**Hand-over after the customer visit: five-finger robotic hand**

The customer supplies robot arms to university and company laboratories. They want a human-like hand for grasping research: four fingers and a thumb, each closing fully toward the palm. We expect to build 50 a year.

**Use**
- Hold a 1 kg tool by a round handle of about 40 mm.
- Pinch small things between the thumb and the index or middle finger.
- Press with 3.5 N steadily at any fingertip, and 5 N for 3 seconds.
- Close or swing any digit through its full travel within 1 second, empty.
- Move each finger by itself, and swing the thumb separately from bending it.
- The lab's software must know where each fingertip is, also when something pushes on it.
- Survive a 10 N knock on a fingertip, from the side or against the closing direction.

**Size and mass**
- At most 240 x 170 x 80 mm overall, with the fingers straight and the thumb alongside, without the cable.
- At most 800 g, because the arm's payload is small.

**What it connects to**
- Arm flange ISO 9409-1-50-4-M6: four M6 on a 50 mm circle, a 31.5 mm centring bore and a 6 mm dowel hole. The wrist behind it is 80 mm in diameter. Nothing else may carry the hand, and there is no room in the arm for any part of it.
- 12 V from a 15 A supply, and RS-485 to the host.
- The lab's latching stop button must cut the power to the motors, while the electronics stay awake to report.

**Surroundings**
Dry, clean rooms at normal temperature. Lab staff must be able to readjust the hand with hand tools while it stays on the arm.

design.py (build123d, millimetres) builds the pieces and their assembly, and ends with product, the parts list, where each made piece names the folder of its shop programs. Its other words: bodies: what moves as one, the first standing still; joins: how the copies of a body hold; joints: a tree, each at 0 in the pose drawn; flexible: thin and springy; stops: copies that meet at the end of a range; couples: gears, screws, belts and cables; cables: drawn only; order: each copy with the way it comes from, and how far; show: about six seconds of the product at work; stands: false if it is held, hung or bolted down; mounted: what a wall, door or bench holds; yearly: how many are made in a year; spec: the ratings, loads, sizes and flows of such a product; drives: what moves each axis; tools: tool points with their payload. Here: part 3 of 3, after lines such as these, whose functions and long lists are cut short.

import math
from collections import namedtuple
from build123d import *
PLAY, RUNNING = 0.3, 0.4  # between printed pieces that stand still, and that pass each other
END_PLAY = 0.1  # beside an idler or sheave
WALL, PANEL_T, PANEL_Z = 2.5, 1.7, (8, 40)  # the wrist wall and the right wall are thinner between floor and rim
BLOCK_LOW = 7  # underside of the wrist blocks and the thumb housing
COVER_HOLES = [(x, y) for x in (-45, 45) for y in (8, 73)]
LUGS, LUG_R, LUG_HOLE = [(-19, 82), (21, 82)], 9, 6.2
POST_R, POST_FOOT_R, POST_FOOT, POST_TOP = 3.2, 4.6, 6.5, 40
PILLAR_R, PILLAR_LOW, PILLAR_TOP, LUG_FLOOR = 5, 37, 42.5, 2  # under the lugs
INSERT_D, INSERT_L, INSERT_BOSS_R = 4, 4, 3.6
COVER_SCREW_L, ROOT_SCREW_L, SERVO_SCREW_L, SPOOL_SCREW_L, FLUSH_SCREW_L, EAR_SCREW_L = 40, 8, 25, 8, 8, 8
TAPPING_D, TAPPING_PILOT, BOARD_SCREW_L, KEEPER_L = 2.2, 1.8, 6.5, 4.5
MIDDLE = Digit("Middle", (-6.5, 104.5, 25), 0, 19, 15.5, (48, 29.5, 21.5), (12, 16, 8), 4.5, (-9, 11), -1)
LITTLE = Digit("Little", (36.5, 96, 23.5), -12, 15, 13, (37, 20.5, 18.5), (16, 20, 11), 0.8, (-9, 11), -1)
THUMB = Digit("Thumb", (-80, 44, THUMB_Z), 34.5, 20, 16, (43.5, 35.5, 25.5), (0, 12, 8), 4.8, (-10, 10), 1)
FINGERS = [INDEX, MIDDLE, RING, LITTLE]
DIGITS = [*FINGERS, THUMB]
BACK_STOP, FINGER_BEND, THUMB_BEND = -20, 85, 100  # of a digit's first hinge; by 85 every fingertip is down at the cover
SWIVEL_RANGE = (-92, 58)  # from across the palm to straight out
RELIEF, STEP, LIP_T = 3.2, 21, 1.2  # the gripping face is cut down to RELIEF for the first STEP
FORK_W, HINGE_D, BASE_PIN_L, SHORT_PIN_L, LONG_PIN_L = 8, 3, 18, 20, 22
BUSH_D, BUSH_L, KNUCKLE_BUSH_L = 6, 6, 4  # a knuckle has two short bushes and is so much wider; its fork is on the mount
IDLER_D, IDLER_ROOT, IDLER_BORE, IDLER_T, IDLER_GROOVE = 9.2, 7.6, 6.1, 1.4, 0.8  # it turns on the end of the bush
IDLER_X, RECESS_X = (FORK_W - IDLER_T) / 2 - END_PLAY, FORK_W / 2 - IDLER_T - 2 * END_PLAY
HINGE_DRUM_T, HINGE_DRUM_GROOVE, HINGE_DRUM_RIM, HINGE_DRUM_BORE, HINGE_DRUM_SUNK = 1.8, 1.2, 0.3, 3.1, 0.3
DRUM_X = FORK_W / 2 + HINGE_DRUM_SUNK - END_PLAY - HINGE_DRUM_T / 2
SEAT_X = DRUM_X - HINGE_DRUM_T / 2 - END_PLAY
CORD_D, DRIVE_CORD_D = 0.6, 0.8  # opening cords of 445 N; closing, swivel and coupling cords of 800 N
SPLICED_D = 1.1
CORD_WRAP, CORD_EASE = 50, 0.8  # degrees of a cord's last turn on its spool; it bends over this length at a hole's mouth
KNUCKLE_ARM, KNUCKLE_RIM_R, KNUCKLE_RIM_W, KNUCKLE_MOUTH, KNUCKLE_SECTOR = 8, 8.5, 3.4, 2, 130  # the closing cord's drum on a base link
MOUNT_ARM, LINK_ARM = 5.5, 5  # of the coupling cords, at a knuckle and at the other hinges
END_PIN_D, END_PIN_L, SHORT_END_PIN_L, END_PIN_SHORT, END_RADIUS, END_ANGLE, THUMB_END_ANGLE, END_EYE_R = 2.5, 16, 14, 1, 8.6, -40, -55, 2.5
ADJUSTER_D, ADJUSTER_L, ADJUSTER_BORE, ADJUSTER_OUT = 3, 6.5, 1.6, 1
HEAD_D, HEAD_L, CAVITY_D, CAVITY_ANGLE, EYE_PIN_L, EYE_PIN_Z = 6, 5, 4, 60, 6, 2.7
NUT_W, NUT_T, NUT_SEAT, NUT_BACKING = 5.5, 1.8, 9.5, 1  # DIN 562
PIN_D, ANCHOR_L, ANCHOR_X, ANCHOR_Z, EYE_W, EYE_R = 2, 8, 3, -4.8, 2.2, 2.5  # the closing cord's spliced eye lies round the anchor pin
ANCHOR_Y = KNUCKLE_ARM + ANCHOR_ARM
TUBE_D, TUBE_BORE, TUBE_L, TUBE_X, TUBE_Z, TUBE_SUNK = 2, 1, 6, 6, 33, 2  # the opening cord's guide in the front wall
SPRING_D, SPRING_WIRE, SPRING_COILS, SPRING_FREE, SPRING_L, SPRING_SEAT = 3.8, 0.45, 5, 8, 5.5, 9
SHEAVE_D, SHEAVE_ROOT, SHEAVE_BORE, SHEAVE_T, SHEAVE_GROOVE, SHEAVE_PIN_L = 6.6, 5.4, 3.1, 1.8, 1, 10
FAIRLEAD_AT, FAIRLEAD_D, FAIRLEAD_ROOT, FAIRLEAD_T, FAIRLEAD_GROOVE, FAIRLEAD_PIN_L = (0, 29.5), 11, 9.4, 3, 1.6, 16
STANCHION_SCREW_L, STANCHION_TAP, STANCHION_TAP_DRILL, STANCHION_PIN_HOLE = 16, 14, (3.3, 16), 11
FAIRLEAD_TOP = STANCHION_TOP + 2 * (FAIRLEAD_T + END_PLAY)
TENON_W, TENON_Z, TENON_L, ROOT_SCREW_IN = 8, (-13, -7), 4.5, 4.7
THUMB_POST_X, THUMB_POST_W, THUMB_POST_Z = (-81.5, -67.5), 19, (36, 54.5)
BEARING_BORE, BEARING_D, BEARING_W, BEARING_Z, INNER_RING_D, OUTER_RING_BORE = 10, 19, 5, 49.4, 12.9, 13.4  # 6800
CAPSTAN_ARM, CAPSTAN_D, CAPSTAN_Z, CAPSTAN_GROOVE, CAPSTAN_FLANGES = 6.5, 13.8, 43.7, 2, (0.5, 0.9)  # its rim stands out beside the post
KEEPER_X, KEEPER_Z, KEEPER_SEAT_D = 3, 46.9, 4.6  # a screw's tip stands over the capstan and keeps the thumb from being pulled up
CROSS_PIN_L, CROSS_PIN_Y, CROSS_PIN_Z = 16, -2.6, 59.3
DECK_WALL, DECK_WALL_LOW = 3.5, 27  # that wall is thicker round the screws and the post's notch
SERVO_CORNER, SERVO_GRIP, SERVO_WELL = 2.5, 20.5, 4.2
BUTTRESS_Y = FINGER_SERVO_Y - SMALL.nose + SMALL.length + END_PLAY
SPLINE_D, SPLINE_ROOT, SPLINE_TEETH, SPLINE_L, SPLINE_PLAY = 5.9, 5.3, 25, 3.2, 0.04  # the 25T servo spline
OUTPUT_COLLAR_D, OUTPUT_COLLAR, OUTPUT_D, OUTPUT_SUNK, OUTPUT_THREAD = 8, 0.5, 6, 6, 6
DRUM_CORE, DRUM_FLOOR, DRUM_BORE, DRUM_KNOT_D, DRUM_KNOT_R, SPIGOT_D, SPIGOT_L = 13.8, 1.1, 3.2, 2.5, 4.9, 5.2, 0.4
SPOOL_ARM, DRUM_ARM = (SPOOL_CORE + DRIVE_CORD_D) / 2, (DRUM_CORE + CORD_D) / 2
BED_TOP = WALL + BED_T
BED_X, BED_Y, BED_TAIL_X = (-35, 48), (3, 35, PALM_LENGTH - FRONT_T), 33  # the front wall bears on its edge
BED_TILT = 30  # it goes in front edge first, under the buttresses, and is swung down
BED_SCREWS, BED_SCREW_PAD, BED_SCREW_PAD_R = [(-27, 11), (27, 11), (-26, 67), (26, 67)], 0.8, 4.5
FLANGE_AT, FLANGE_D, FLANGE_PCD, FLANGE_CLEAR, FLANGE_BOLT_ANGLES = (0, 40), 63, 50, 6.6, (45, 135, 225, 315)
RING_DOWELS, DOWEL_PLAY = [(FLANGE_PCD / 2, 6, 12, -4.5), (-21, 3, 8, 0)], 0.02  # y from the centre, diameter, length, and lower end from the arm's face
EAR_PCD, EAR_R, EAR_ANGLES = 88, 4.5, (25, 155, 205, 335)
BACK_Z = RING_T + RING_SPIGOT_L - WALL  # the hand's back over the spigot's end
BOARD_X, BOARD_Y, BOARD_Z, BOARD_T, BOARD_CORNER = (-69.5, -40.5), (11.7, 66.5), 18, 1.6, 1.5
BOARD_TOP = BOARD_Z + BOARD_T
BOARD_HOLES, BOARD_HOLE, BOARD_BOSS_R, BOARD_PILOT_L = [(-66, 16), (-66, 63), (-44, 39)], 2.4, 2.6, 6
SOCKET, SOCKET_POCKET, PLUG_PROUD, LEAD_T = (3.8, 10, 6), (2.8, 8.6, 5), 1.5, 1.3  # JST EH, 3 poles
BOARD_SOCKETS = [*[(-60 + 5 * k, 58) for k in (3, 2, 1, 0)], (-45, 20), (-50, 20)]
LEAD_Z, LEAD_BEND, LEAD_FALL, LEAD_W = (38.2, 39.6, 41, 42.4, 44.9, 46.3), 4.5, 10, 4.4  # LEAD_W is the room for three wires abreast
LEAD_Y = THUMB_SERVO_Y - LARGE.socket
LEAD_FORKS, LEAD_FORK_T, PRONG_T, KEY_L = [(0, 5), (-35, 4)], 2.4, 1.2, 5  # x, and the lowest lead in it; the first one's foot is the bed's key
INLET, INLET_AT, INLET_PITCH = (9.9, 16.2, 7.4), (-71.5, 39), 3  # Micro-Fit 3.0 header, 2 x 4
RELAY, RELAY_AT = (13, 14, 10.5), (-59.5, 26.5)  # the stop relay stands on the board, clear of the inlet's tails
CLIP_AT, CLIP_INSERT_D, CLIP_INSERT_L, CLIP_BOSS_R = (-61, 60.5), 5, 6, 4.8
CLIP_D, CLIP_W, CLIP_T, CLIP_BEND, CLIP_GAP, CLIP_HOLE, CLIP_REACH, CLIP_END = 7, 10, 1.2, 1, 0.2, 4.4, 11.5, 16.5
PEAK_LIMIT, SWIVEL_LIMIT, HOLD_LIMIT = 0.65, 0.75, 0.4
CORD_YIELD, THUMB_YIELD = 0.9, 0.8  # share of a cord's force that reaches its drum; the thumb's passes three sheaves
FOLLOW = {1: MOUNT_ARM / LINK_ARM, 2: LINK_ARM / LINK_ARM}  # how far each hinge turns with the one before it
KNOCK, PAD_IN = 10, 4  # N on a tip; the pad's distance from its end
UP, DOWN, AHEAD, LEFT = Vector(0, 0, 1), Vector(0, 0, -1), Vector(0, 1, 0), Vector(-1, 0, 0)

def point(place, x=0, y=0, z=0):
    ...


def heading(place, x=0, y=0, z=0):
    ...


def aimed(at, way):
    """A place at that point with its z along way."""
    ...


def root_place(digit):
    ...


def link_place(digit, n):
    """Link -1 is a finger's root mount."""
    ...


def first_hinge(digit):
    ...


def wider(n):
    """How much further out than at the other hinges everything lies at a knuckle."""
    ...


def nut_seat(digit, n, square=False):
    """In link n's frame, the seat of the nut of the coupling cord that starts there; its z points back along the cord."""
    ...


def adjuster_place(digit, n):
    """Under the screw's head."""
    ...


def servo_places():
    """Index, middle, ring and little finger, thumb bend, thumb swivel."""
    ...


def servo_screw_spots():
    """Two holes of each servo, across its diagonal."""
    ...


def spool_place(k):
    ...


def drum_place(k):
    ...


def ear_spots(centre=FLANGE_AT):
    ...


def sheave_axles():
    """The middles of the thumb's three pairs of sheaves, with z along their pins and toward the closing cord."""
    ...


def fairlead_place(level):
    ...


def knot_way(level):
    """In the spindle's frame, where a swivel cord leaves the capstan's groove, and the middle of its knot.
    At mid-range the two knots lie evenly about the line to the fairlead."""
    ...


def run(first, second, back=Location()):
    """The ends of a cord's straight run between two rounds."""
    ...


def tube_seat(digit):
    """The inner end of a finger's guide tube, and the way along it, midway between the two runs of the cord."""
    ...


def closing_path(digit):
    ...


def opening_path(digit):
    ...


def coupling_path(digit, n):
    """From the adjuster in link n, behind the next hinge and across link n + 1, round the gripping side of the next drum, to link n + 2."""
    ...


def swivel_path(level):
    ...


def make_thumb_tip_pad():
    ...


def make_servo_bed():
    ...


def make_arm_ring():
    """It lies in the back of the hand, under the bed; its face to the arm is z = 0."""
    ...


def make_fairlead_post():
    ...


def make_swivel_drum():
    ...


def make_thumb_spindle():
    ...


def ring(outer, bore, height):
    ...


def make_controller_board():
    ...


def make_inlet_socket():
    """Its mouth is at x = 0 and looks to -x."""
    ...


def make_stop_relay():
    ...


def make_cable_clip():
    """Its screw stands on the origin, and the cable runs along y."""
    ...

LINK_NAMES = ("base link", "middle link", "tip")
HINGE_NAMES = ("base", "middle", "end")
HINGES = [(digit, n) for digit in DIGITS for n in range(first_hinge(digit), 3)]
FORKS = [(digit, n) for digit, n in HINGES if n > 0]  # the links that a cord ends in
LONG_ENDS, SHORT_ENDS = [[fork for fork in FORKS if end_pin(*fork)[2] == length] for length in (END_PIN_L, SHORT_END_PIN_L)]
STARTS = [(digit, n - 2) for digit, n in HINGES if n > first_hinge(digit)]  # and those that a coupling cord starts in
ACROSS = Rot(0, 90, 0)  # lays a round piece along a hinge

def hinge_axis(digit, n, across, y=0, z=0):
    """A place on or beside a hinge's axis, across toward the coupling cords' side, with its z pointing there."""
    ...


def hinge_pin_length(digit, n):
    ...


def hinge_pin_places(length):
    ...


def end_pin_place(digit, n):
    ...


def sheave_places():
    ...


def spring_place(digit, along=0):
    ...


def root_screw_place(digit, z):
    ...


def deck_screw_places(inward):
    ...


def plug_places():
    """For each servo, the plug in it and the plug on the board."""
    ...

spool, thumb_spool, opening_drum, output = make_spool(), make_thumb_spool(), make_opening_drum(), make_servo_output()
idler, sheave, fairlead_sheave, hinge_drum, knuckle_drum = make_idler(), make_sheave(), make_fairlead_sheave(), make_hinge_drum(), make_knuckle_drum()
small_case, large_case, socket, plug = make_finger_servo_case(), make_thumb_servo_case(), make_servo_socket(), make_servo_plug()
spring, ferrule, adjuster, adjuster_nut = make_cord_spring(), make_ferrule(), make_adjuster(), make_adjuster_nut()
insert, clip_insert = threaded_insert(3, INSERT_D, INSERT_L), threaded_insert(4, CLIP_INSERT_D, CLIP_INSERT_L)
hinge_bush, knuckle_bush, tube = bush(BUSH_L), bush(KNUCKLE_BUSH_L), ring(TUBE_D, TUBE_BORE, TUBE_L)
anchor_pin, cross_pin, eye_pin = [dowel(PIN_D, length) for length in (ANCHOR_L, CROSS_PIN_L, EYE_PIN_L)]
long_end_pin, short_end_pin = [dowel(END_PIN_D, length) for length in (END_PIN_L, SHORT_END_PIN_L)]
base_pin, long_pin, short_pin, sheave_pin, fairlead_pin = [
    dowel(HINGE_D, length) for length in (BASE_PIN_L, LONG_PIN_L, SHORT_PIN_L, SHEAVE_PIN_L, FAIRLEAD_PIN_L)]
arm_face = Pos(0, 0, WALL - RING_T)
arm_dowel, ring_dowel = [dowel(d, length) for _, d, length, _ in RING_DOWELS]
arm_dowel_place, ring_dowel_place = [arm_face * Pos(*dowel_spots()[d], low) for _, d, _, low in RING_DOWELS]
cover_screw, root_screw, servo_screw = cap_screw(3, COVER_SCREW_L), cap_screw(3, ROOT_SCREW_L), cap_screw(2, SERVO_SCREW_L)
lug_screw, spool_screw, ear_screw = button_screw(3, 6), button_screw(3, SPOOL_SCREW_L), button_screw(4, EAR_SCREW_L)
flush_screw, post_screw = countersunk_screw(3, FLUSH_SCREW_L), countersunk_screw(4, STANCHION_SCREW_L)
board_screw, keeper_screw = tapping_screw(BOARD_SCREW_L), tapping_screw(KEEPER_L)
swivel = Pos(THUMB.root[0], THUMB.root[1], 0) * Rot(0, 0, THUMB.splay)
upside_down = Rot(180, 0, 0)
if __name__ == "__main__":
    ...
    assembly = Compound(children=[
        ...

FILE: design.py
        link_place(THUMB, 2) * make_thumb_tip_pad(),  # Thumb tip pad-1
        swivel * make_thumb_spindle(),  # Thumb spindle-1
        swivel * Pos(0, 0, BEARING_Z) * ring(INNER_RING_D, BEARING_BORE, BEARING_W),  # Swivel inner ring-1
        swivel * Pos(0, 0, BEARING_Z) * ring(BEARING_D, OUTER_RING_BORE, BEARING_W),  # Swivel outer ring-1
        aimed((THUMB.root[0] + KEEPER_X, THUMB.root[1] + THUMB_POST_W / 2, KEEPER_Z), AHEAD) * keeper_screw,  # Keeper screw-1
        swivel * Pos(-CROSS_PIN_L / 2, CROSS_PIN_Y, CROSS_PIN_Z) * ACROSS * cross_pin,  # Cross pin-1
        *[place * sheave for place in sheave_places()],  # Sheave
        *[axle * Pos(0, 0, -SHEAVE_PIN_L / 2) * sheave_pin for axle in sheave_axles()],  # Sheave pin
        Pos(*FAIRLEAD_AT, BED_TOP) * make_fairlead_post(),  # Fairlead post-1
        Pos(*FAIRLEAD_AT, WALL) * upside_down * post_screw,  # Post screw-1
        Pos(*FAIRLEAD_AT, FAIRLEAD_TOP - FAIRLEAD_PIN_L) * fairlead_pin,  # Fairlead pin-1
        *[fairlead_place(level) * Pos(0, 0, -FAIRLEAD_T / 2) * fairlead_sheave for level in (0, 1)],  # Fairlead sheave
        *[place * base_pin for place in hinge_pin_places(BASE_PIN_L)],  # Base hinge pin
        *[place * long_pin for place in hinge_pin_places(LONG_PIN_L)],  # Long hinge pin
        *[place * short_pin for place in hinge_pin_places(SHORT_PIN_L)],  # Short hinge pin
        *[hinge_axis(d, n, SEAT_X - BUSH_L) * hinge_bush for d, n in FORKS],  # Hinge bush
        *[hinge_axis(d, 0, SEAT_X + wider(0) - k * KNUCKLE_BUSH_L) * knuckle_bush for d in FINGERS for k in (2, 1)],  # Knuckle bush
        *[hinge_axis(d, n, -IDLER_X - IDLER_T / 2 - wider(n)) * idler for d, n in HINGES],  # Idler
        *[hinge_axis(d, n, DRUM_X - HINGE_DRUM_T / 2) * hinge_drum for d, n in FORKS],  # Hinge drum
        *[hinge_axis(d, 0, DRUM_X - HINGE_DRUM_T / 2 + wider(0)) * knuckle_drum for d in FINGERS],  # Knuckle drum
        *[hinge_axis(d, 0, ANCHOR_X - ANCHOR_L, ANCHOR_Y, ANCHOR_Z) * anchor_pin for d in FINGERS],  # Anchor pin
        *[end_pin_place(d, n) * long_end_pin for d, n in LONG_ENDS],  # End pin
        *[end_pin_place(d, n) * short_end_pin for d, n in SHORT_ENDS],  # Short end pin
        *[adjuster_place(d, n) * adjuster for d, n in STARTS],  # Adjuster
        *[adjuster_place(d, n) * Pos(-EYE_PIN_L / 2, 0, EYE_PIN_Z) * ACROSS * eye_pin for d, n in STARTS],  # Eye pin
        *[link_place(d, n) * nut_seat(d, n) * adjuster_nut for d, n in STARTS],  # Adjuster nut
        *[aimed(*tube_seat(d)) * tube for d in FINGERS],  # Guide tube
        *[spring_place(d) * spring for d in DIGITS],  # Cord spring
        *[spring_place(d, SPRING_L) * ferrule for d in DIGITS],  # Ferrule
        Pos(0, 0, WALL) * make_servo_bed(),  # Servo bed-1
        arm_face * Pos(*FLANGE_AT) * make_arm_ring(),  # Arm ring-1
        arm_dowel_place * arm_dowel,  # Arm dowel-1
        ring_dowel_place * ring_dowel,  # Ring dowel-1
        *[place * small_case for _, place in servo_places()[:4]],  # Finger servo case
        *[spool_place(k) * output for k in range(4)],  # Finger servo output
        *[place * large_case for _, place in servo_places()[4:]],  # Thumb servo case
        *[spool_place(k) * output for k in (4, 5)],  # Thumb servo output
        *[spool_place(k) * spool for k in range(4)],  # Spool
        *[spool_place(k) * thumb_spool for k in (4, 5)],  # Thumb spool
        *[drum_place(k) * opening_drum for k in range(5)],  # Opening drum
        drum_place(5) * Rot(0, 0, 90) * make_swivel_drum(),  # Swivel drum-1
        *[drum_place(k) * Pos(0, 0, DRUM_FLOOR) * spool_screw for k in range(6)],  # Spool screw
        *[Pos(at + UP * SERVO_GRIP) * servo_screw for at in servo_screw_spots()],  # Servo screw
        Pos(0, 0, BOARD_Z) * make_controller_board(),  # Controller board-1
        Pos(*INLET_AT, BOARD_Z) * upside_down * make_inlet_socket(),  # Inlet socket-1
        Pos(*RELAY_AT, BOARD_TOP) * make_stop_relay(),  # Stop relay-1
        Pos(*CLIP_AT, BLOCK_LOW) * upside_down * make_cable_clip(),  # Cable clip-1
        Pos(*CLIP_AT, BLOCK_LOW) * upside_down * clip_insert,  # Clip insert-1
        Pos(*CLIP_AT, BLOCK_LOW - 2 * CLIP_T - CLIP_GAP) * upside_down * ear_screw,  # Clip screw-1
        *[Pos(*at, BOARD_TOP) * socket for at in BOARD_SOCKETS],  # Servo socket
        *[place * plug for pair in plug_places() for place in pair],  # Servo plug
        *[Pos(*at, BOARD_TOP) * board_screw for at in BOARD_HOLES],  # Board screw
        *[Pos(*at, -BED_SCREW_PAD) * upside_down * flush_screw for at in BED_SCREWS],  # Bed screw
        *[arm_face * Pos(*at) * upside_down * ear_screw for at in ear_spots()],  # Arm ring screw
        *[root_screw_place(d, TENON_Z[0]) * insert for d in FINGERS],  # Mount insert
        *[root_screw_place(d, TENON_Z[0] + INSERT_L - ROOT_SCREW_L) * root_screw for d in FINGERS],  # Mount screw
        *[place * insert for place in deck_screw_places(DECK_WALL)],  # Deck insert
        *[place * flush_screw for place in deck_screw_places(0)],  # Deck screw
        *[Pos(*at, POST_TOP) * upside_down * insert for at in COVER_HOLES],  # Cover insert
        *[Pos(*at, POST_TOP + INSERT_L - COVER_SCREW_L) * upside_down * cover_screw for at in COVER_HOLES],  # Cover screw
        *[Pos(*at, PILLAR_TOP) * insert for at in LUGS],  # Lug insert
        *[Pos(*at, PILLAR_TOP + LUG_FLOOR) * lug_screw for at in LUGS],  # Lug screw
    ])
    assembly.move(Pos(0, 0, BACK_Z))


# How it is joined, put together and moved


def xyz(vector):
    return [round(v, 3) for v in vector]


def spot(at):
    """A point of the hand, as it stands."""
    return xyz(Vector(at) + UP * BACK_Z)


def copies(piece, count):
    return [f"{piece}-{k + 1}" for k in range(count)]


def link_copy(digit, n):
    return f"{digit.name} {LINK_NAMES[n] if n >= 0 else 'mount'}-1"


def link_body(digit, n):
    return f"{digit.name.lower()} {LINK_NAMES[n]}" if n >= 0 else "palm"


def hinge_name(digit, n):
    return f"thumb {('swivel', 'first', 'end')[n]}" if digit is THUMB else f"{digit.name.lower()} {HINGE_NAMES[n]}"


def hinge_parts(digit, n):
    """The pin, the bushes, the idler and the drum of a hinge."""
    k, length = HINGES.index((digit, n)) + 1, hinge_pin_length(digit, n)
    kind = {BASE_PIN_L: "Base", LONG_PIN_L: "Long", SHORT_PIN_L: "Short"}[length]
    pin = f"{kind} hinge pin-{sum(hinge_pin_length(*hinge) == length for hinge in HINGES[:k])}"
    if n:
        m = FORKS.index((digit, n)) + 1
        return pin, [f"Hinge bush-{m}"], f"Idler-{k}", f"Hinge drum-{m}"
    m = FINGERS.index(digit) + 1
    return pin, [f"Knuckle bush-{2 * m - 1}", f"Knuckle bush-{2 * m}"], f"Idler-{k}", f"Knuckle drum-{m}"


def end_pin_copy(digit, n):
    name, forks = ("End pin", LONG_ENDS) if (digit, n) in LONG_ENDS else ("Short end pin", SHORT_ENDS)
    return f"{name}-{forks.index((digit, n)) + 1}"


def share(digit, n):
    """How far hinge n turns with the digit's first."""
    return math.prod(FOLLOW[m] for m in range(first_hinge(digit) + 1, n + 1))


def hinge_range(digit, n):
    limits = (BACK_STOP, THUMB_BEND if digit is THUMB else FINGER_BEND)
    return [round((limit - digit.angles[first_hinge(digit)]) * share(digit, n), 1) for limit in limits]


def put(names, way, travel=30):
    return {"put": [names] if isinstance(names, str) else names, "from": xyz(way), "travel": travel}


SERVO_COPIES = [("Finger servo", k + 1) for k in range(4)] + [("Thumb servo", k + 1) for k in range(2)]
SPOOLS = [f"{name} spool" for name in ("index", "middle", "ring", "little", "thumb", "swivel")]
SPOOL_COPIES, DRUMS, SHEAVES = copies("Spool", 4) + copies("Thumb spool", 2), [*copies("Opening drum", 5), "Swivel drum-1"], copies("Sheave", 6)
bodies = {"palm": ["Palm-1"], **{link_body(d, n): [link_copy(d, n)] for d in DIGITS for n in range(3)}}
joins, joints, stops, couples, drives = [], [], [], [], []

# idlers and sheaves turn freely under their cords; they stand with the link that carries them
# a hinge's drum goes with the fork, in which its cord is held
for digit, n in HINGES:
    pin, bushes, idler_copy, drum = hinge_parts(digit, n)
    place, first, limits, (in_fork, in_tongue) = link_place(digit, n), first_hinge(digit), hinge_range(digit, n), (n, n - 1) if n else (-1, 0)
    bodies[link_body(digit, in_fork)] += [pin, drum]
    bodies[link_body(digit, in_tongue)] += [*bushes, idler_copy]
    joins += [[pin, link_copy(digit, in_fork), "press"], *[[name, link_copy(digit, in_tongue), "press"] for name in bushes]]
    joints.append({"name": hinge_name(digit, n), "type": "hinge", "on": link_body(digit, n - 1), "moves": link_body(digit, n),
                   "at": spot(place.position), "axis": xyz(heading(place, x=1)), "range": limits})
    if n == 0:
        stops.append({"joint": hinge_name(digit, n), "at": limits[0], "between": [link_copy(digit, 0), link_copy(digit, -1)]})
    if n > first:
        couples.append({"follows": hinge_name(digit, n), "drive": hinge_name(digit, first), "ratio": round(share(digit, n), 3), "cable": True})
joints.insert(3 * len(FINGERS), {"name": "thumb swivel", "type": "hinge", "on": "palm", "moves": "thumb base link",
                                 "at": spot(THUMB.root), "axis": [0, 0, 1], "range": list(SWIVEL_RANGE)})
bodies["thumb base link"] += ["Thumb spindle-1", "Swivel inner ring-1", "Cross pin-1", "Sheave pin-3", *SHEAVES[4:6]]

for digit, n in FORKS:
    bodies[link_body(digit, n)].append(end_pin_copy(digit, n))
    joins.append([end_pin_copy(digit, n), link_copy(digit, n), "press"])
for k, (digit, n) in enumerate(STARTS, 1):
    # an adjuster is set with the digit clamped straight; it goes in with low-strength threadlocker, and its cord presses it on the nut
    bodies[link_body(digit, n)] += [f"Adjuster-{k}", f"Eye pin-{k}", f"Adjuster nut-{k}"]
    joins.append([f"Eye pin-{k}", f"Adjuster-{k}", "press"])
for k, digit in enumerate(DIGITS, 1):
    # the ferrule hangs on the opening cord's knot, and its spring pulls with 5 N; it takes up 2.5 of slack and yields 1.9
    bodies[link_body(digit, 2)] += [f"Cord spring-{k}", f"Ferrule-{k}", f"{digit.name} tip pad-1"]
    joins.append([f"{digit.name} tip pad-1", link_copy(digit, 2), "glue"])
for k, digit in enumerate(FINGERS, 1):
    bodies[link_body(digit, 0)] += [f"Anchor pin-{k}", f"{digit.name} base pad-1"]
    joins += [[f"Anchor pin-{k}", link_copy(digit, 0), "press"], [f"{digit.name} base pad-1", link_copy(digit, 0), "glue"]]
joins += [
    ["Swivel outer ring-1", "Thumb deck-1", "press"], ["Swivel inner ring-1", "Thumb spindle-1", "press"],
    ["Cross pin-1", "Thumb base link-1", "press"],  # it is a close sliding fit in the spindle
    ["Sheave pin-1", "Thumb deck-1", "press"], ["Sheave pin-2", "Thumb deck-1", "press"], ["Sheave pin-3", "Thumb spindle-1", "press"],
    ["Fairlead pin-1", "Fairlead post-1", "press"], ["Arm dowel-1", "Arm ring-1", "press"], ["Ring dowel-1", "Arm ring-1", "press"],
    *[[name, "Palm-1", "press"] for name in copies("Guide tube", 4)],
    ["Cover pad-1", "Cover-1", "glue"],
    # the knurled inserts are set with heat
    *[[f"Mount insert-{k + 1}", link_copy(d, -1), "press"] for k, d in enumerate(FINGERS)],
    *[[insert, "Thumb deck-1", "press"] for insert in copies("Deck insert", 2)],
    *[[insert, "Cover-1", "press"] for insert in copies("Cover insert", 4)],
    *[[insert, "Palm-1", "press"] for insert in [*copies("Lug insert", 2), "Clip insert-1"]],
    *[[part, "Controller board-1", "solder"] for part in ["Inlet socket-1", "Stop relay-1", *copies("Servo socket", 6)]],
]

# for each servo: the hinge that it drives, the arm there, the yield, the way its spool turns, and its limit
DRIVEN = [*[(hinge_name(d, 0), KNUCKLE_ARM, CORD_YIELD, 1, PEAK_LIMIT) for d in FINGERS],
          ("thumb first", LINK_ARM, THUMB_YIELD, -1, PEAK_LIMIT), ("thumb swivel", CAPSTAN_ARM, CORD_YIELD, 1, SWIVEL_LIMIT)]
for k, ((servo, _), (kind, number), name, (joint, arm, cord_yield, hand, limit)) in enumerate(zip(servo_places(), SERVO_COPIES, SPOOLS, DRIVEN)):
    case, shaft, ratio = f"{kind} case-{number}", f"{kind} output-{number}", arm / SPOOL_ARM
    bodies[name] = [shaft, SPOOL_COPIES[k], DRUMS[k], f"Spool screw-{k + 1}"]
    joints.append({"name": name, "type": "hinge", "on": "palm", "moves": name, "at": spot(spool_place(k).position), "axis": [0, 0, 1]})
    # the plugs click in and pull out by hand
    joins += [[f"Servo plug-{2 * k + 1}", case, "press"], [f"Servo plug-{2 * k + 2}", f"Servo socket-{k + 1}", "press"]]
    couples.append({"follows": name, "drive": joint, "ratio": round(hand * ratio, 3), "cable": True})
    drives.append({"joint": joint, "by": [case, shaft], "rated": round(min(servo.rated, HOLD_LIMIT) * ratio * cord_yield, 2),
                   "peak": round(min(servo.stall, limit) * ratio * cord_yield, 2), "speed": round(6 * servo.rpm / ratio)})


def digit_steps(digit):
    """Builds a digit outward from its base link. Idler and drum lie greased in the tongue's recesses, and the fork slides straight on over them."""
    across, k, tip = heading(root_place(digit), x=digit.side), DIGITS.index(digit) + 1, link_place(digit, 2)
    steps = []
    for n in range(first_hinge(digit), 3):
        pin, bushes, idler_copy, drum = hinge_parts(digit, n)
        fork = put(link_copy(digit, n), heading(link_place(digit, n), y=1)) if n else put(link_copy(digit, -1), heading(root_place(digit), y=-1))
        steps += [*[put(name, across) for name in bushes], put(idler_copy, -across), put(drum, across), fork, put(pin, across)]
    # each coupling cord hangs on its adjuster, and is drawn through nut and link ahead of it
    for m, (d, n) in enumerate(STARTS, 1):
        if d is digit:
            seat, name = adjuster_place(d, n), f"@adjuster {m}"
            if n < 0:
                steps += [put(f"Adjuster nut-{m}", heading(seat, x=digit.side)), put(name, heading(seat, z=1))]
            else:
                moves = [heading(seat, z=ADJUSTER_L - ADJUSTER_OUT + END_PLAY), heading(seat, y=-30)]
                steps += [put(f"Adjuster nut-{m}", heading(seat, y=-1)), {"put": [name], "path": [xyz(move) for move in moves]}]
    # the end pins go through the cords' far eyes; the long two cords are left hanging
    steps.append(put([end_pin_copy(d, n) for d, n in FORKS if d is digit], across))
    return steps + [put(f"Cord spring-{k}", heading(tip, y=1)), put(f"Ferrule-{k}", heading(tip, y=1)), put(f"{digit.name} tip pad-1", heading(tip, z=1))]


def finger_steps(digit):
    across, k = heading(root_place(digit), x=digit.side), FINGERS.index(digit) + 1
    return [{"put": [link_copy(digit, 0)]}, put(f"{digit.name} base pad-1", heading(link_place(digit, 0), z=1)),
            put(f"Anchor pin-{k}", across),  # through the eye of the closing cord
            *digit_steps(digit), put(f"Mount insert-{k}", DOWN)]


def sheave_steps(pair, way):
    return [put(SHEAVES[2 * pair], way), put(SHEAVES[2 * pair + 1], way), put(f"Sheave pin-{pair + 1}", heading(sheave_axles()[pair], z=-1), 40)]


order = [
    # an eye of the coupling cord is pushed up the adjuster's bore, and the pin is pressed through it
    *[{"group": f"adjuster {k}", "steps": [{"put": [f"Adjuster-{k}"]}, put(f"Eye pin-{k}", heading(adjuster_place(*start), x=1))]}
      for k, start in enumerate(STARTS, 1)],
    *[{"group": d.name, "steps": finger_steps(d)} for d in FINGERS],
    # the two swivel cords are knotted into the capstan here, while the spindle is in the hand
    {"group": "spindle", "steps": [{"put": ["Thumb spindle-1"]}, put(["Swivel inner ring-1", "Swivel outer ring-1"], UP), *sheave_steps(2, UP)]},
    {"group": "Thumb", "steps": [
        {"put": ["Thumb deck-1"]}, *sheave_steps(0, DOWN), *sheave_steps(1, DOWN), put(copies("Deck insert", 2), LEFT),
        # their tails go through their slots from the open side of the chamber, and the bending cords up through the spindle
        put("@spindle", UP), put("Keeper screw-1", AHEAD), put("Thumb base link-1", UP),
        put("Cross pin-1", heading(root_place(THUMB), x=1)), *digit_steps(THUMB)]},
    {"group": "board", "steps": [{"put": ["Controller board-1"]}, put(copies("Servo socket", 6), UP), put("Stop relay-1", UP), put("Inlet socket-1", DOWN)]},
    {"group": "bed", "steps": [{"put": ["Servo bed-1"]}, put("Fairlead post-1", UP), put("Post screw-1", DOWN), put("Fairlead pin-1", UP)]},
    {"group": "ring", "steps": [{"put": ["Arm ring-1"]}, put(["Arm dowel-1", "Ring dowel-1"], DOWN)]},
    {"group": "cover", "steps": [{"put": ["Cover-1"]}, put(copies("Cover insert", 4), DOWN), put("Cover pad-1", UP)]},
    {"put": ["Palm-1"]},
    put(copies("Lug insert", 2), UP),
    put("Clip insert-1", DOWN),
    *[put(f"Guide tube-{k + 1}", tube_seat(d)[1], 15) for k, d in enumerate(FINGERS)],
    {"put": ["@bed"], "turn": {"at": spot((0, BED_Y[2], BED_TOP)), "axis": [-1, 0, 0], "angle": BED_TILT},
     "path": [xyz(AHEAD * (BUTTRESS_Y - PLAY - BED_Y[2])), xyz(UP * 60)]},
    put(copies("Bed screw", len(BED_SCREWS)), DOWN),
    {"put": ["@board"], "path": [[3, 0, 0], [0, 0, 50]]},
    put(copies("Board screw", 3), UP, 50),
    *[put([f"{kind} case-{k}", f"{kind} output-{k}"], UP, 60) for kind, k in SERVO_COPIES],
    put(copies("Servo screw", 12), UP, 60),
    *[put(f"@{d.name}", heading(root_place(d), y=1), 60) for d in FINGERS],
    put(copies("Mount screw", 4), DOWN),
    put(copies("Servo plug", 12), UP, 50),
    put("@Thumb", UP, 40),
    put(copies("Deck screw", 2), LEFT),
    *[put(name, UP) for name in copies("Fairlead sheave", 2)],
    # the cords are tied to their spools and drums, and each drum is turned taut and clamped
    *[put(names, UP) for names in (SPOOL_COPIES, DRUMS, copies("Spool screw", 6))],
    put("@cover", UP),
    put(copies("Cover screw", 4), DOWN, 50),
    put(copies("Lug screw", 2), UP),
    # at the robot: the ring is bolted to the arm, the hand is screwed to the ring, and the cable is plugged in and clipped
    put("@ring", DOWN),
    put(copies("Arm ring screw", len(EAR_ANGLES)), DOWN),
    put("Cable clip-1", DOWN),
    put("Clip screw-1", DOWN),
]


def along_round(round_, at, degrees):
    """The point so many degrees further round from that one, and the cord's way there."""
    out = (at - round_.centre).rotate(Axis((0, 0, 0), round_.axis), degrees)
    return round_.centre + out, round_.axis.cross(out).normalized()


def cord(digit, d, path, spool_body=None, ending=(), unwinds=()):
    """A taut cord along its path, from its last turn on the spool to the stations of its ending in the last link.
    unwinds are the degrees that can run off each hinge's drum; the rest of the wrap always lies on it."""
    runs, stations = [run(*pair) for pair in zip(path, path[1:])], []
    if spool_body:
        stations.append((spool_body, *along_round(path[0], runs[0][0], -CORD_WRAP)))
    for k, (start, end) in enumerate(runs):
        before, after, way = path[k], path[k + 1], (end - start).normalized()
        if k and before.arm and before.links[0] == before.links[1]:
            halfway = (stations[-1][2] + way).normalized()
            stations.append((link_body(digit, before.links[0]), before.centre + halfway.cross(before.axis).normalized() * before.arm, halfway))
        if k and unwinds:
            arrival = runs[k - 1][1]
            lying = (arrival - before.centre).get_signed_angle(start - before.centre, before.axis) % 360 - unwinds[k - 1] - CORD_WRAP / 5
            stations += [(link_body(digit, before.links[0]), *along_round(before, arrival, lying))] if lying > CORD_WRAP / 5 else []
        stations += [(link_body(digit, before.links[1]), start + way * (CORD_EASE if k and not before.arm else 0), way),
                     (link_body(digit, after.links[0]), end - way * (CORD_EASE if k < len(runs) - 1 and not after.arm else 0), way)]
    stations += [(link_body(digit, path[-1].links[1]), at, way) for at, way in ending]
    return {"d": d, "finish": "grey Dyneema cord", "through": [[body, spot(at), xyz(way)] for body, at, way in stations]}


def eye(path):
    """Round the pin that a path ends on."""
    return [along_round(path[-1], run(*path[-2:])[1], degrees) for degrees in (80, 160, 240)]


def closing_cord(digit):
    path = closing_path(digit)
    return cord(digit, DRIVE_CORD_D, path, SPOOLS[DIGITS.index(digit)], eye(path))


def opening_cord(digit):
    return cord(digit, CORD_D, opening_path(digit), SPOOLS[DIGITS.index(digit)])


def coupling_cord(digit, n):
    path = coupling_path(digit, n)
    return cord(digit, SPLICED_D, path, ending=eye(path), unwinds=(-hinge_range(digit, n + 1)[0], hinge_range(digit, n + 2)[1]))


def swivel_cord(level):
    path, spindle = swivel_path(level), Pos(*THUMB.root[:2], 0) * Rot(0, 0, THUMB.splay)
    leaves, knot = [point(spindle, *at) for at in knot_way(level)]
    inward = (knot - leaves).normalized()
    wrap = [along_round(path[-1], leaves, -degrees) for degrees in (2 * CORD_WRAP, CORD_WRAP, CORD_WRAP / 5)]
    return cord(THUMB, DRIVE_CORD_D, path, SPOOLS[5], [*wrap, (leaves + inward * CORD_EASE, inward), (knot, inward)])


def servo_lead(k):
    start, end = [point(place, z=PLUG_PROUD) for place in plug_places()[k]]
    top, bottom = Vector(start.X, start.Y, LEAD_Z[k]), Vector(end.X, end.Y, LEAD_Z[k])
    if k < len(FINGERS):
        level = (bottom - top).normalized()
        middle = [(top + level * LEAD_BEND, level), (bottom - level * LEAD_BEND, level), (bottom + DOWN * LEAD_BEND, DOWN)]
    else:
        fork = Vector(LEAD_FORKS[-1][0] - LEAD_FORK_T / 2, LEAD_Y, LEAD_Z[k])
        bend = fork + Vector(-LEAD_BEND, LEAD_BEND, -1)
        middle = [(top + LEFT * LEAD_BEND, LEFT), (fork, LEFT), (bend, (bottom + DOWN * LEAD_BEND - bend + AHEAD * LEAD_BEND).normalized()), (bottom + DOWN * LEAD_FALL, DOWN)]
    return {"d": LEAD_T, "finish": "red plastic", "through": [["palm", spot(at), xyz(way)] for at, way in [(start, UP), *middle, (end, DOWN)]]}


SHELL = {"material": "PA12", "finish": "#7e8e9b plastic"}
SHELLS = ["Palm", "Cover", "Thumb deck", *[f"{d.name} mount" for d in FINGERS], *[f"{d.name} {name}" for d in DIGITS for name in LINK_NAMES]]
RUBBER = {"material": "rubber NBR", "finish": "#7e8e9b plastic"}
PADS = ["Cover pad", *[f"{d.name} base pad" for d in FINGERS], *[f"{d.name} tip pad" for d in DIGITS]]
ALUMINIUM = {"material": "aluminium 6061-T6", "finish": "aluminium"}
MACHINED = ["Servo bed", "Arm ring", "Fairlead post", "Spool", "Thumb spool", "Opening drum", "Swivel drum"]
SMALL_SERVO = "bus servo 34 x 20 x 23, 12 V, 1.39 N m, 1.5 A, steel gears, 12-bit magnetic encoder, multi-turn, torque limit"
LARGE_SERVO = "bus servo 45.2 x 24.7 x 32, 12 V, 2.45 N m, 2.7 A, steel gears, 12-bit magnetic encoder, multi-turn, torque limit"
OUTPUT = {"material": "steel", "finish": "steel", "grams": 2,
          "threads": [{"male": False, "d": 3, "pitch": 0.5, "from": [0, 0, SPLINE_L], "to": [0, 0, SPLINE_L - OUTPUT_THREAD]}]}
KNURLED = "knurled pin {} x {}, ground h8, hardened, straight knurl 5 long at one end"
DOWEL = "hardened dowel pin {} m6 x {}, steel, ISO 8734"
BRONZE = {"material": "sintered bronze SINT-A50, oil-soaked", "finish": "bronze, brass-coloured"}
CONNECTOR = {"material": "PA6", "finish": "white plastic"}


def steel_pin(name, d, length):
    return {"bought": name.format(d, length), "material": "steel", "finish": "steel", "grams": round(0.00617 * d * d * length, 2)}


def pad(digit):
    return spot(point(link_place(digit, 2), 0, digit.lengths[2] - PAD_IN, RELIEF))


def pose(fingers, swivel, thumb):
    return {**{hinge_name(d, 0): angle for d, angle in zip(FINGERS, fingers)}, "thumb swivel": swivel, "thumb first": thumb}


product = {
    "name": "Five-finger tendon hand",
    "yearly": 50,
    "pieces": {
        **{name: {"folder": name.lower().replace(" ", "_"), **made_of}
           for names, made_of in ((SHELLS, SHELL), (PADS, RUBBER), (MACHINED, ALUMINIUM)) for name in names},
        **{f"{name} drum": {"folder": f"{name.lower()}_drum", **ALUMINIUM, "finish": "grey anodised aluminium"} for name in ("Hinge", "Knuckle")},
        "Adjuster": {"folder": "adjuster", "material": "stainless steel 303", "finish": "stainless steel"},
        "Thumb spindle": {"folder": "thumb_spindle", "material": "stainless steel 303", "finish": "stainless steel"},
        "Idler": {"folder": "idler", "material": "stainless steel 303", "finish": "stainless steel"},
        "Sheave": {"folder": "sheave", "material": "phosphor bronze", "finish": "bronze, brass-coloured"},
        "Fairlead sheave": {"folder": "fairlead_sheave", "material": "phosphor bronze", "finish": "bronze, brass-coloured"},
        "Cord spring": {"folder": "cord_spring", "material": "stainless steel 304", "finish": "stainless steel"},
        "Ferrule": {"folder": "ferrule", "material": "brass C360", "finish": "brass"},
        "Controller board": {"folder": "controller_board", "material": "FR4", "finish": "green plastic"},
        "Finger servo case": {"bought": SMALL_SERVO, "material": "aluminium", "finish": "black plastic", "grams": 34},
        "Finger servo output": {"bought": SMALL_SERVO, **OUTPUT},
        "Thumb servo case": {"bought": LARGE_SERVO, "material": "PA6-GF30", "finish": "black plastic", "grams": 53},
        "Thumb servo output": {"bought": LARGE_SERVO, **OUTPUT},
        "Swivel inner ring": {"bought": "BEARING 6800"},
        "Swivel outer ring": {"bought": "BEARING 6800"},
        "Hinge bush": {"bought": f"sintered bronze bush {HINGE_D} x {BUSH_D} x {BUSH_L}", **BRONZE, "grams": 0.84},
        "Knuckle bush": {"bought": f"sintered bronze bush {HINGE_D} x {BUSH_D} x {KNUCKLE_BUSH_L}", **BRONZE, "grams": 0.56},
        "Guide tube": {"bought": f"PTFE tube {TUBE_D} x {TUBE_BORE}, {TUBE_L} long", "material": "PTFE", "finish": "white plastic", "grams": 0.03},
        "Adjuster nut": {"bought": "square nut M3, DIN 562, stainless", "material": "stainless steel", "finish": "stainless steel", "grams": 0.35,
                         "threads": [{"male": False, "d": ADJUSTER_D, "pitch": 0.5, "from": [0, 0, 0], "to": [0, 0, NUT_T]}]},
        "Cable clip": {"bought": f"nylon P-clip {CLIP_D} mm, {CLIP_W} wide, M4, black", "material": "pa6", "finish": "black plastic", "grams": 0.7, "flexible": True},
        # the pins are drawn without their knurls
        "Base hinge pin": steel_pin(KNURLED.replace("5 long", "3 long"), HINGE_D, BASE_PIN_L),
        "Long hinge pin": steel_pin(KNURLED, HINGE_D, LONG_PIN_L),
        "Short hinge pin": steel_pin(KNURLED.replace("5 long", "4 long"), HINGE_D, SHORT_PIN_L),
        "Fairlead pin": steel_pin(DOWEL, HINGE_D, FAIRLEAD_PIN_L),
        "Sheave pin": steel_pin(DOWEL, HINGE_D, SHEAVE_PIN_L),
        "Anchor pin": steel_pin(DOWEL, PIN_D, ANCHOR_L),
        "Cross pin": steel_pin(DOWEL, PIN_D, CROSS_PIN_L),
        "Eye pin": steel_pin(DOWEL, PIN_D, EYE_PIN_L),
        "End pin": steel_pin(DOWEL, END_PIN_D, END_PIN_L),
        "Short end pin": steel_pin(DOWEL, END_PIN_D, SHORT_END_PIN_L),
        **{name: {"bought": f"ISO2338 {d}x{length}"} for name, (_, d, length, _) in zip(("Arm dowel", "Ring dowel"), RING_DOWELS)},
        "Inlet socket": {"bought": "Molex Micro-Fit 3.0 header 43045-0800, 2 x 4, 8.5 A", **CONNECTOR, "finish": "black plastic", "grams": 1.6},
        "Stop relay": {"bought": "surface-mounted relay 14 x 13 x 10.5, 12 V coil of 0.64 W, make contact of 20 A at 14 V DC", **CONNECTOR, "finish": "black plastic", "grams": 4},
        "Servo socket": {"bought": "JST EH socket B3B-EH-A, 3 poles, 3 A", **CONNECTOR, "grams": 0.25},
        "Servo plug": {"bought": "JST EH plug EHR-3, 3 poles, 3 A", **CONNECTOR, "grams": 0.25},
        # spool, servo, bed, post and ring screws go in with medium threadlocker; 0.7 N m on a spool screw holds its drum with 1.4 N m,
        # and 2.5 N m on the post's screw clamps with 3 kN
        "Spool screw": {"bought": f"ISO7380 M3x{SPOOL_SCREW_L}"},
        "Servo screw": {"bought": f"ISO4762 M2x{SERVO_SCREW_L}"},
        "Board screw": {"bought": f"TAPPING {TAPPING_D}x{BOARD_SCREW_L}"},
        "Keeper screw": {"bought": f"TAPPING {TAPPING_D}x{KEEPER_L}"},
        **{f"{name} screw": {"bought": f"ISO10642 M3x{FLUSH_SCREW_L}"} for name in ("Bed", "Deck")},
        **{f"{name} screw": {"bought": f"ISO7380 M4x{EAR_SCREW_L}"} for name in ("Arm ring", "Clip")},
        "Post screw": {"bought": f"ISO10642 M4x{STANCHION_SCREW_L}"},
        "Clip insert": {"bought": f"INSERT M4x{CLIP_INSERT_L}"},
        "Mount screw": {"bought": f"ISO4762 M3x{ROOT_SCREW_L}"},
        "Cover screw": {"bought": f"ISO4762 M3x{COVER_SCREW_L}"},

        "Lug screw": {"bought": "ISO7380 M3x6"},
        **{f"{name} insert": {"bought": f"INSERT M3x{INSERT_L}"} for name in ("Mount", "Deck", "Cover", "Lug")},
    },
    "bodies": bodies,
    "joins": joins,
    "joints": joints,
    "stops": stops,
    "couples": couples,
    "drives": drives,
    # the hand carries 1 kg in a wrap grasp, on all links; each digit's fifth of it is put at its pad
    "tools": [{"on": link_copy(d, 2), "at": pad(d), "payload_kg": 0.2} for d in DIGITS],
    # Rails: 12 V from a 15 A supply at the inlet J1; the servo rail, 4.4 A at the torque limits and 11.4 A at most, through the 12 A fuse F1
    # and, in series, relay K1 and transistor Q1, which conduct only while the stop button's loop on J1 is closed; 3.3 V, 50 mA, from U1 ahead of both.
    # The loop itself carries the 53 mA of K1's coil, which has a diode across it.
    # Each servo holds its own driver and encoder. Its three-wire lead (12 V, return, data) ends at a socket of 3 A with a fuse of its own:
    # J2 index, J3 middle, J4 ring, J5 little, 1.5 A each, behind F2 to F5 of 2 A; J6 thumb bend, J7 thumb swivel, 2.7 A each,
    # behind F6 and F7 of 3 A. The host speaks RS-485 on J1, through the TVS array D2 to the line driver U3,
    # which reads an idle pair as high, and which R8 holds at receive until the microcontroller sends.
    # Each cord is drawn from its last turn on the spool; its other turns, its knots and the eyes in the adjusters are left out
    "cables": [*[coupling_cord(d, n) for d, n in STARTS], *map(closing_cord, DIGITS), *map(opening_cord, DIGITS),
               swivel_cord(0), swivel_cord(1), *map(servo_lead, range(6))],
    "order": order,
    "show": [
        {"move": pose((-30, -30, -30, -30), 50, -25), "seconds": 0.7},
        {"move": pose((0, 0, 0, 0), -72, 6), "seconds": 1},
        {"move": pose((25, 0, 0, 0), -72, 6), "seconds": 0.5},
        {"move": pose((-10, 10, 0, 0), -86, 6), "seconds": 0.6},
        {"move": pose((-10, 38, 0, 0), -86, 6), "seconds": 0.5},
        {"move": pose((-10, 10, 10, 10), -86, 6), "seconds": 0.4},
        {"move": pose((10, 10, 10, 10), -20, 30), "seconds": 0.6},
        {"move": pose((62, 70, 67, 55), -20, 65), "seconds": 1},
        {"move": pose((0, 0, 0, 0), 0, 0), "seconds": 0.9},
    ],
    "stands": False,
    "mounted": ["Palm-1"],
    "spec": {
        "grams": 624,
        "volts": 12,
        "mates": [["Arm ring-1", f"PCD {FLANGE_PCD}"]],
        "loads": [{"on": link_copy(d, 2), "newtons": KNOCK, "way": xyz(heading(link_place(d, 2), *way)), "at": pad(d)}
                  for d in (THUMB, MIDDLE, LITTLE) for way in (DOWN, LEFT)],
    },
}
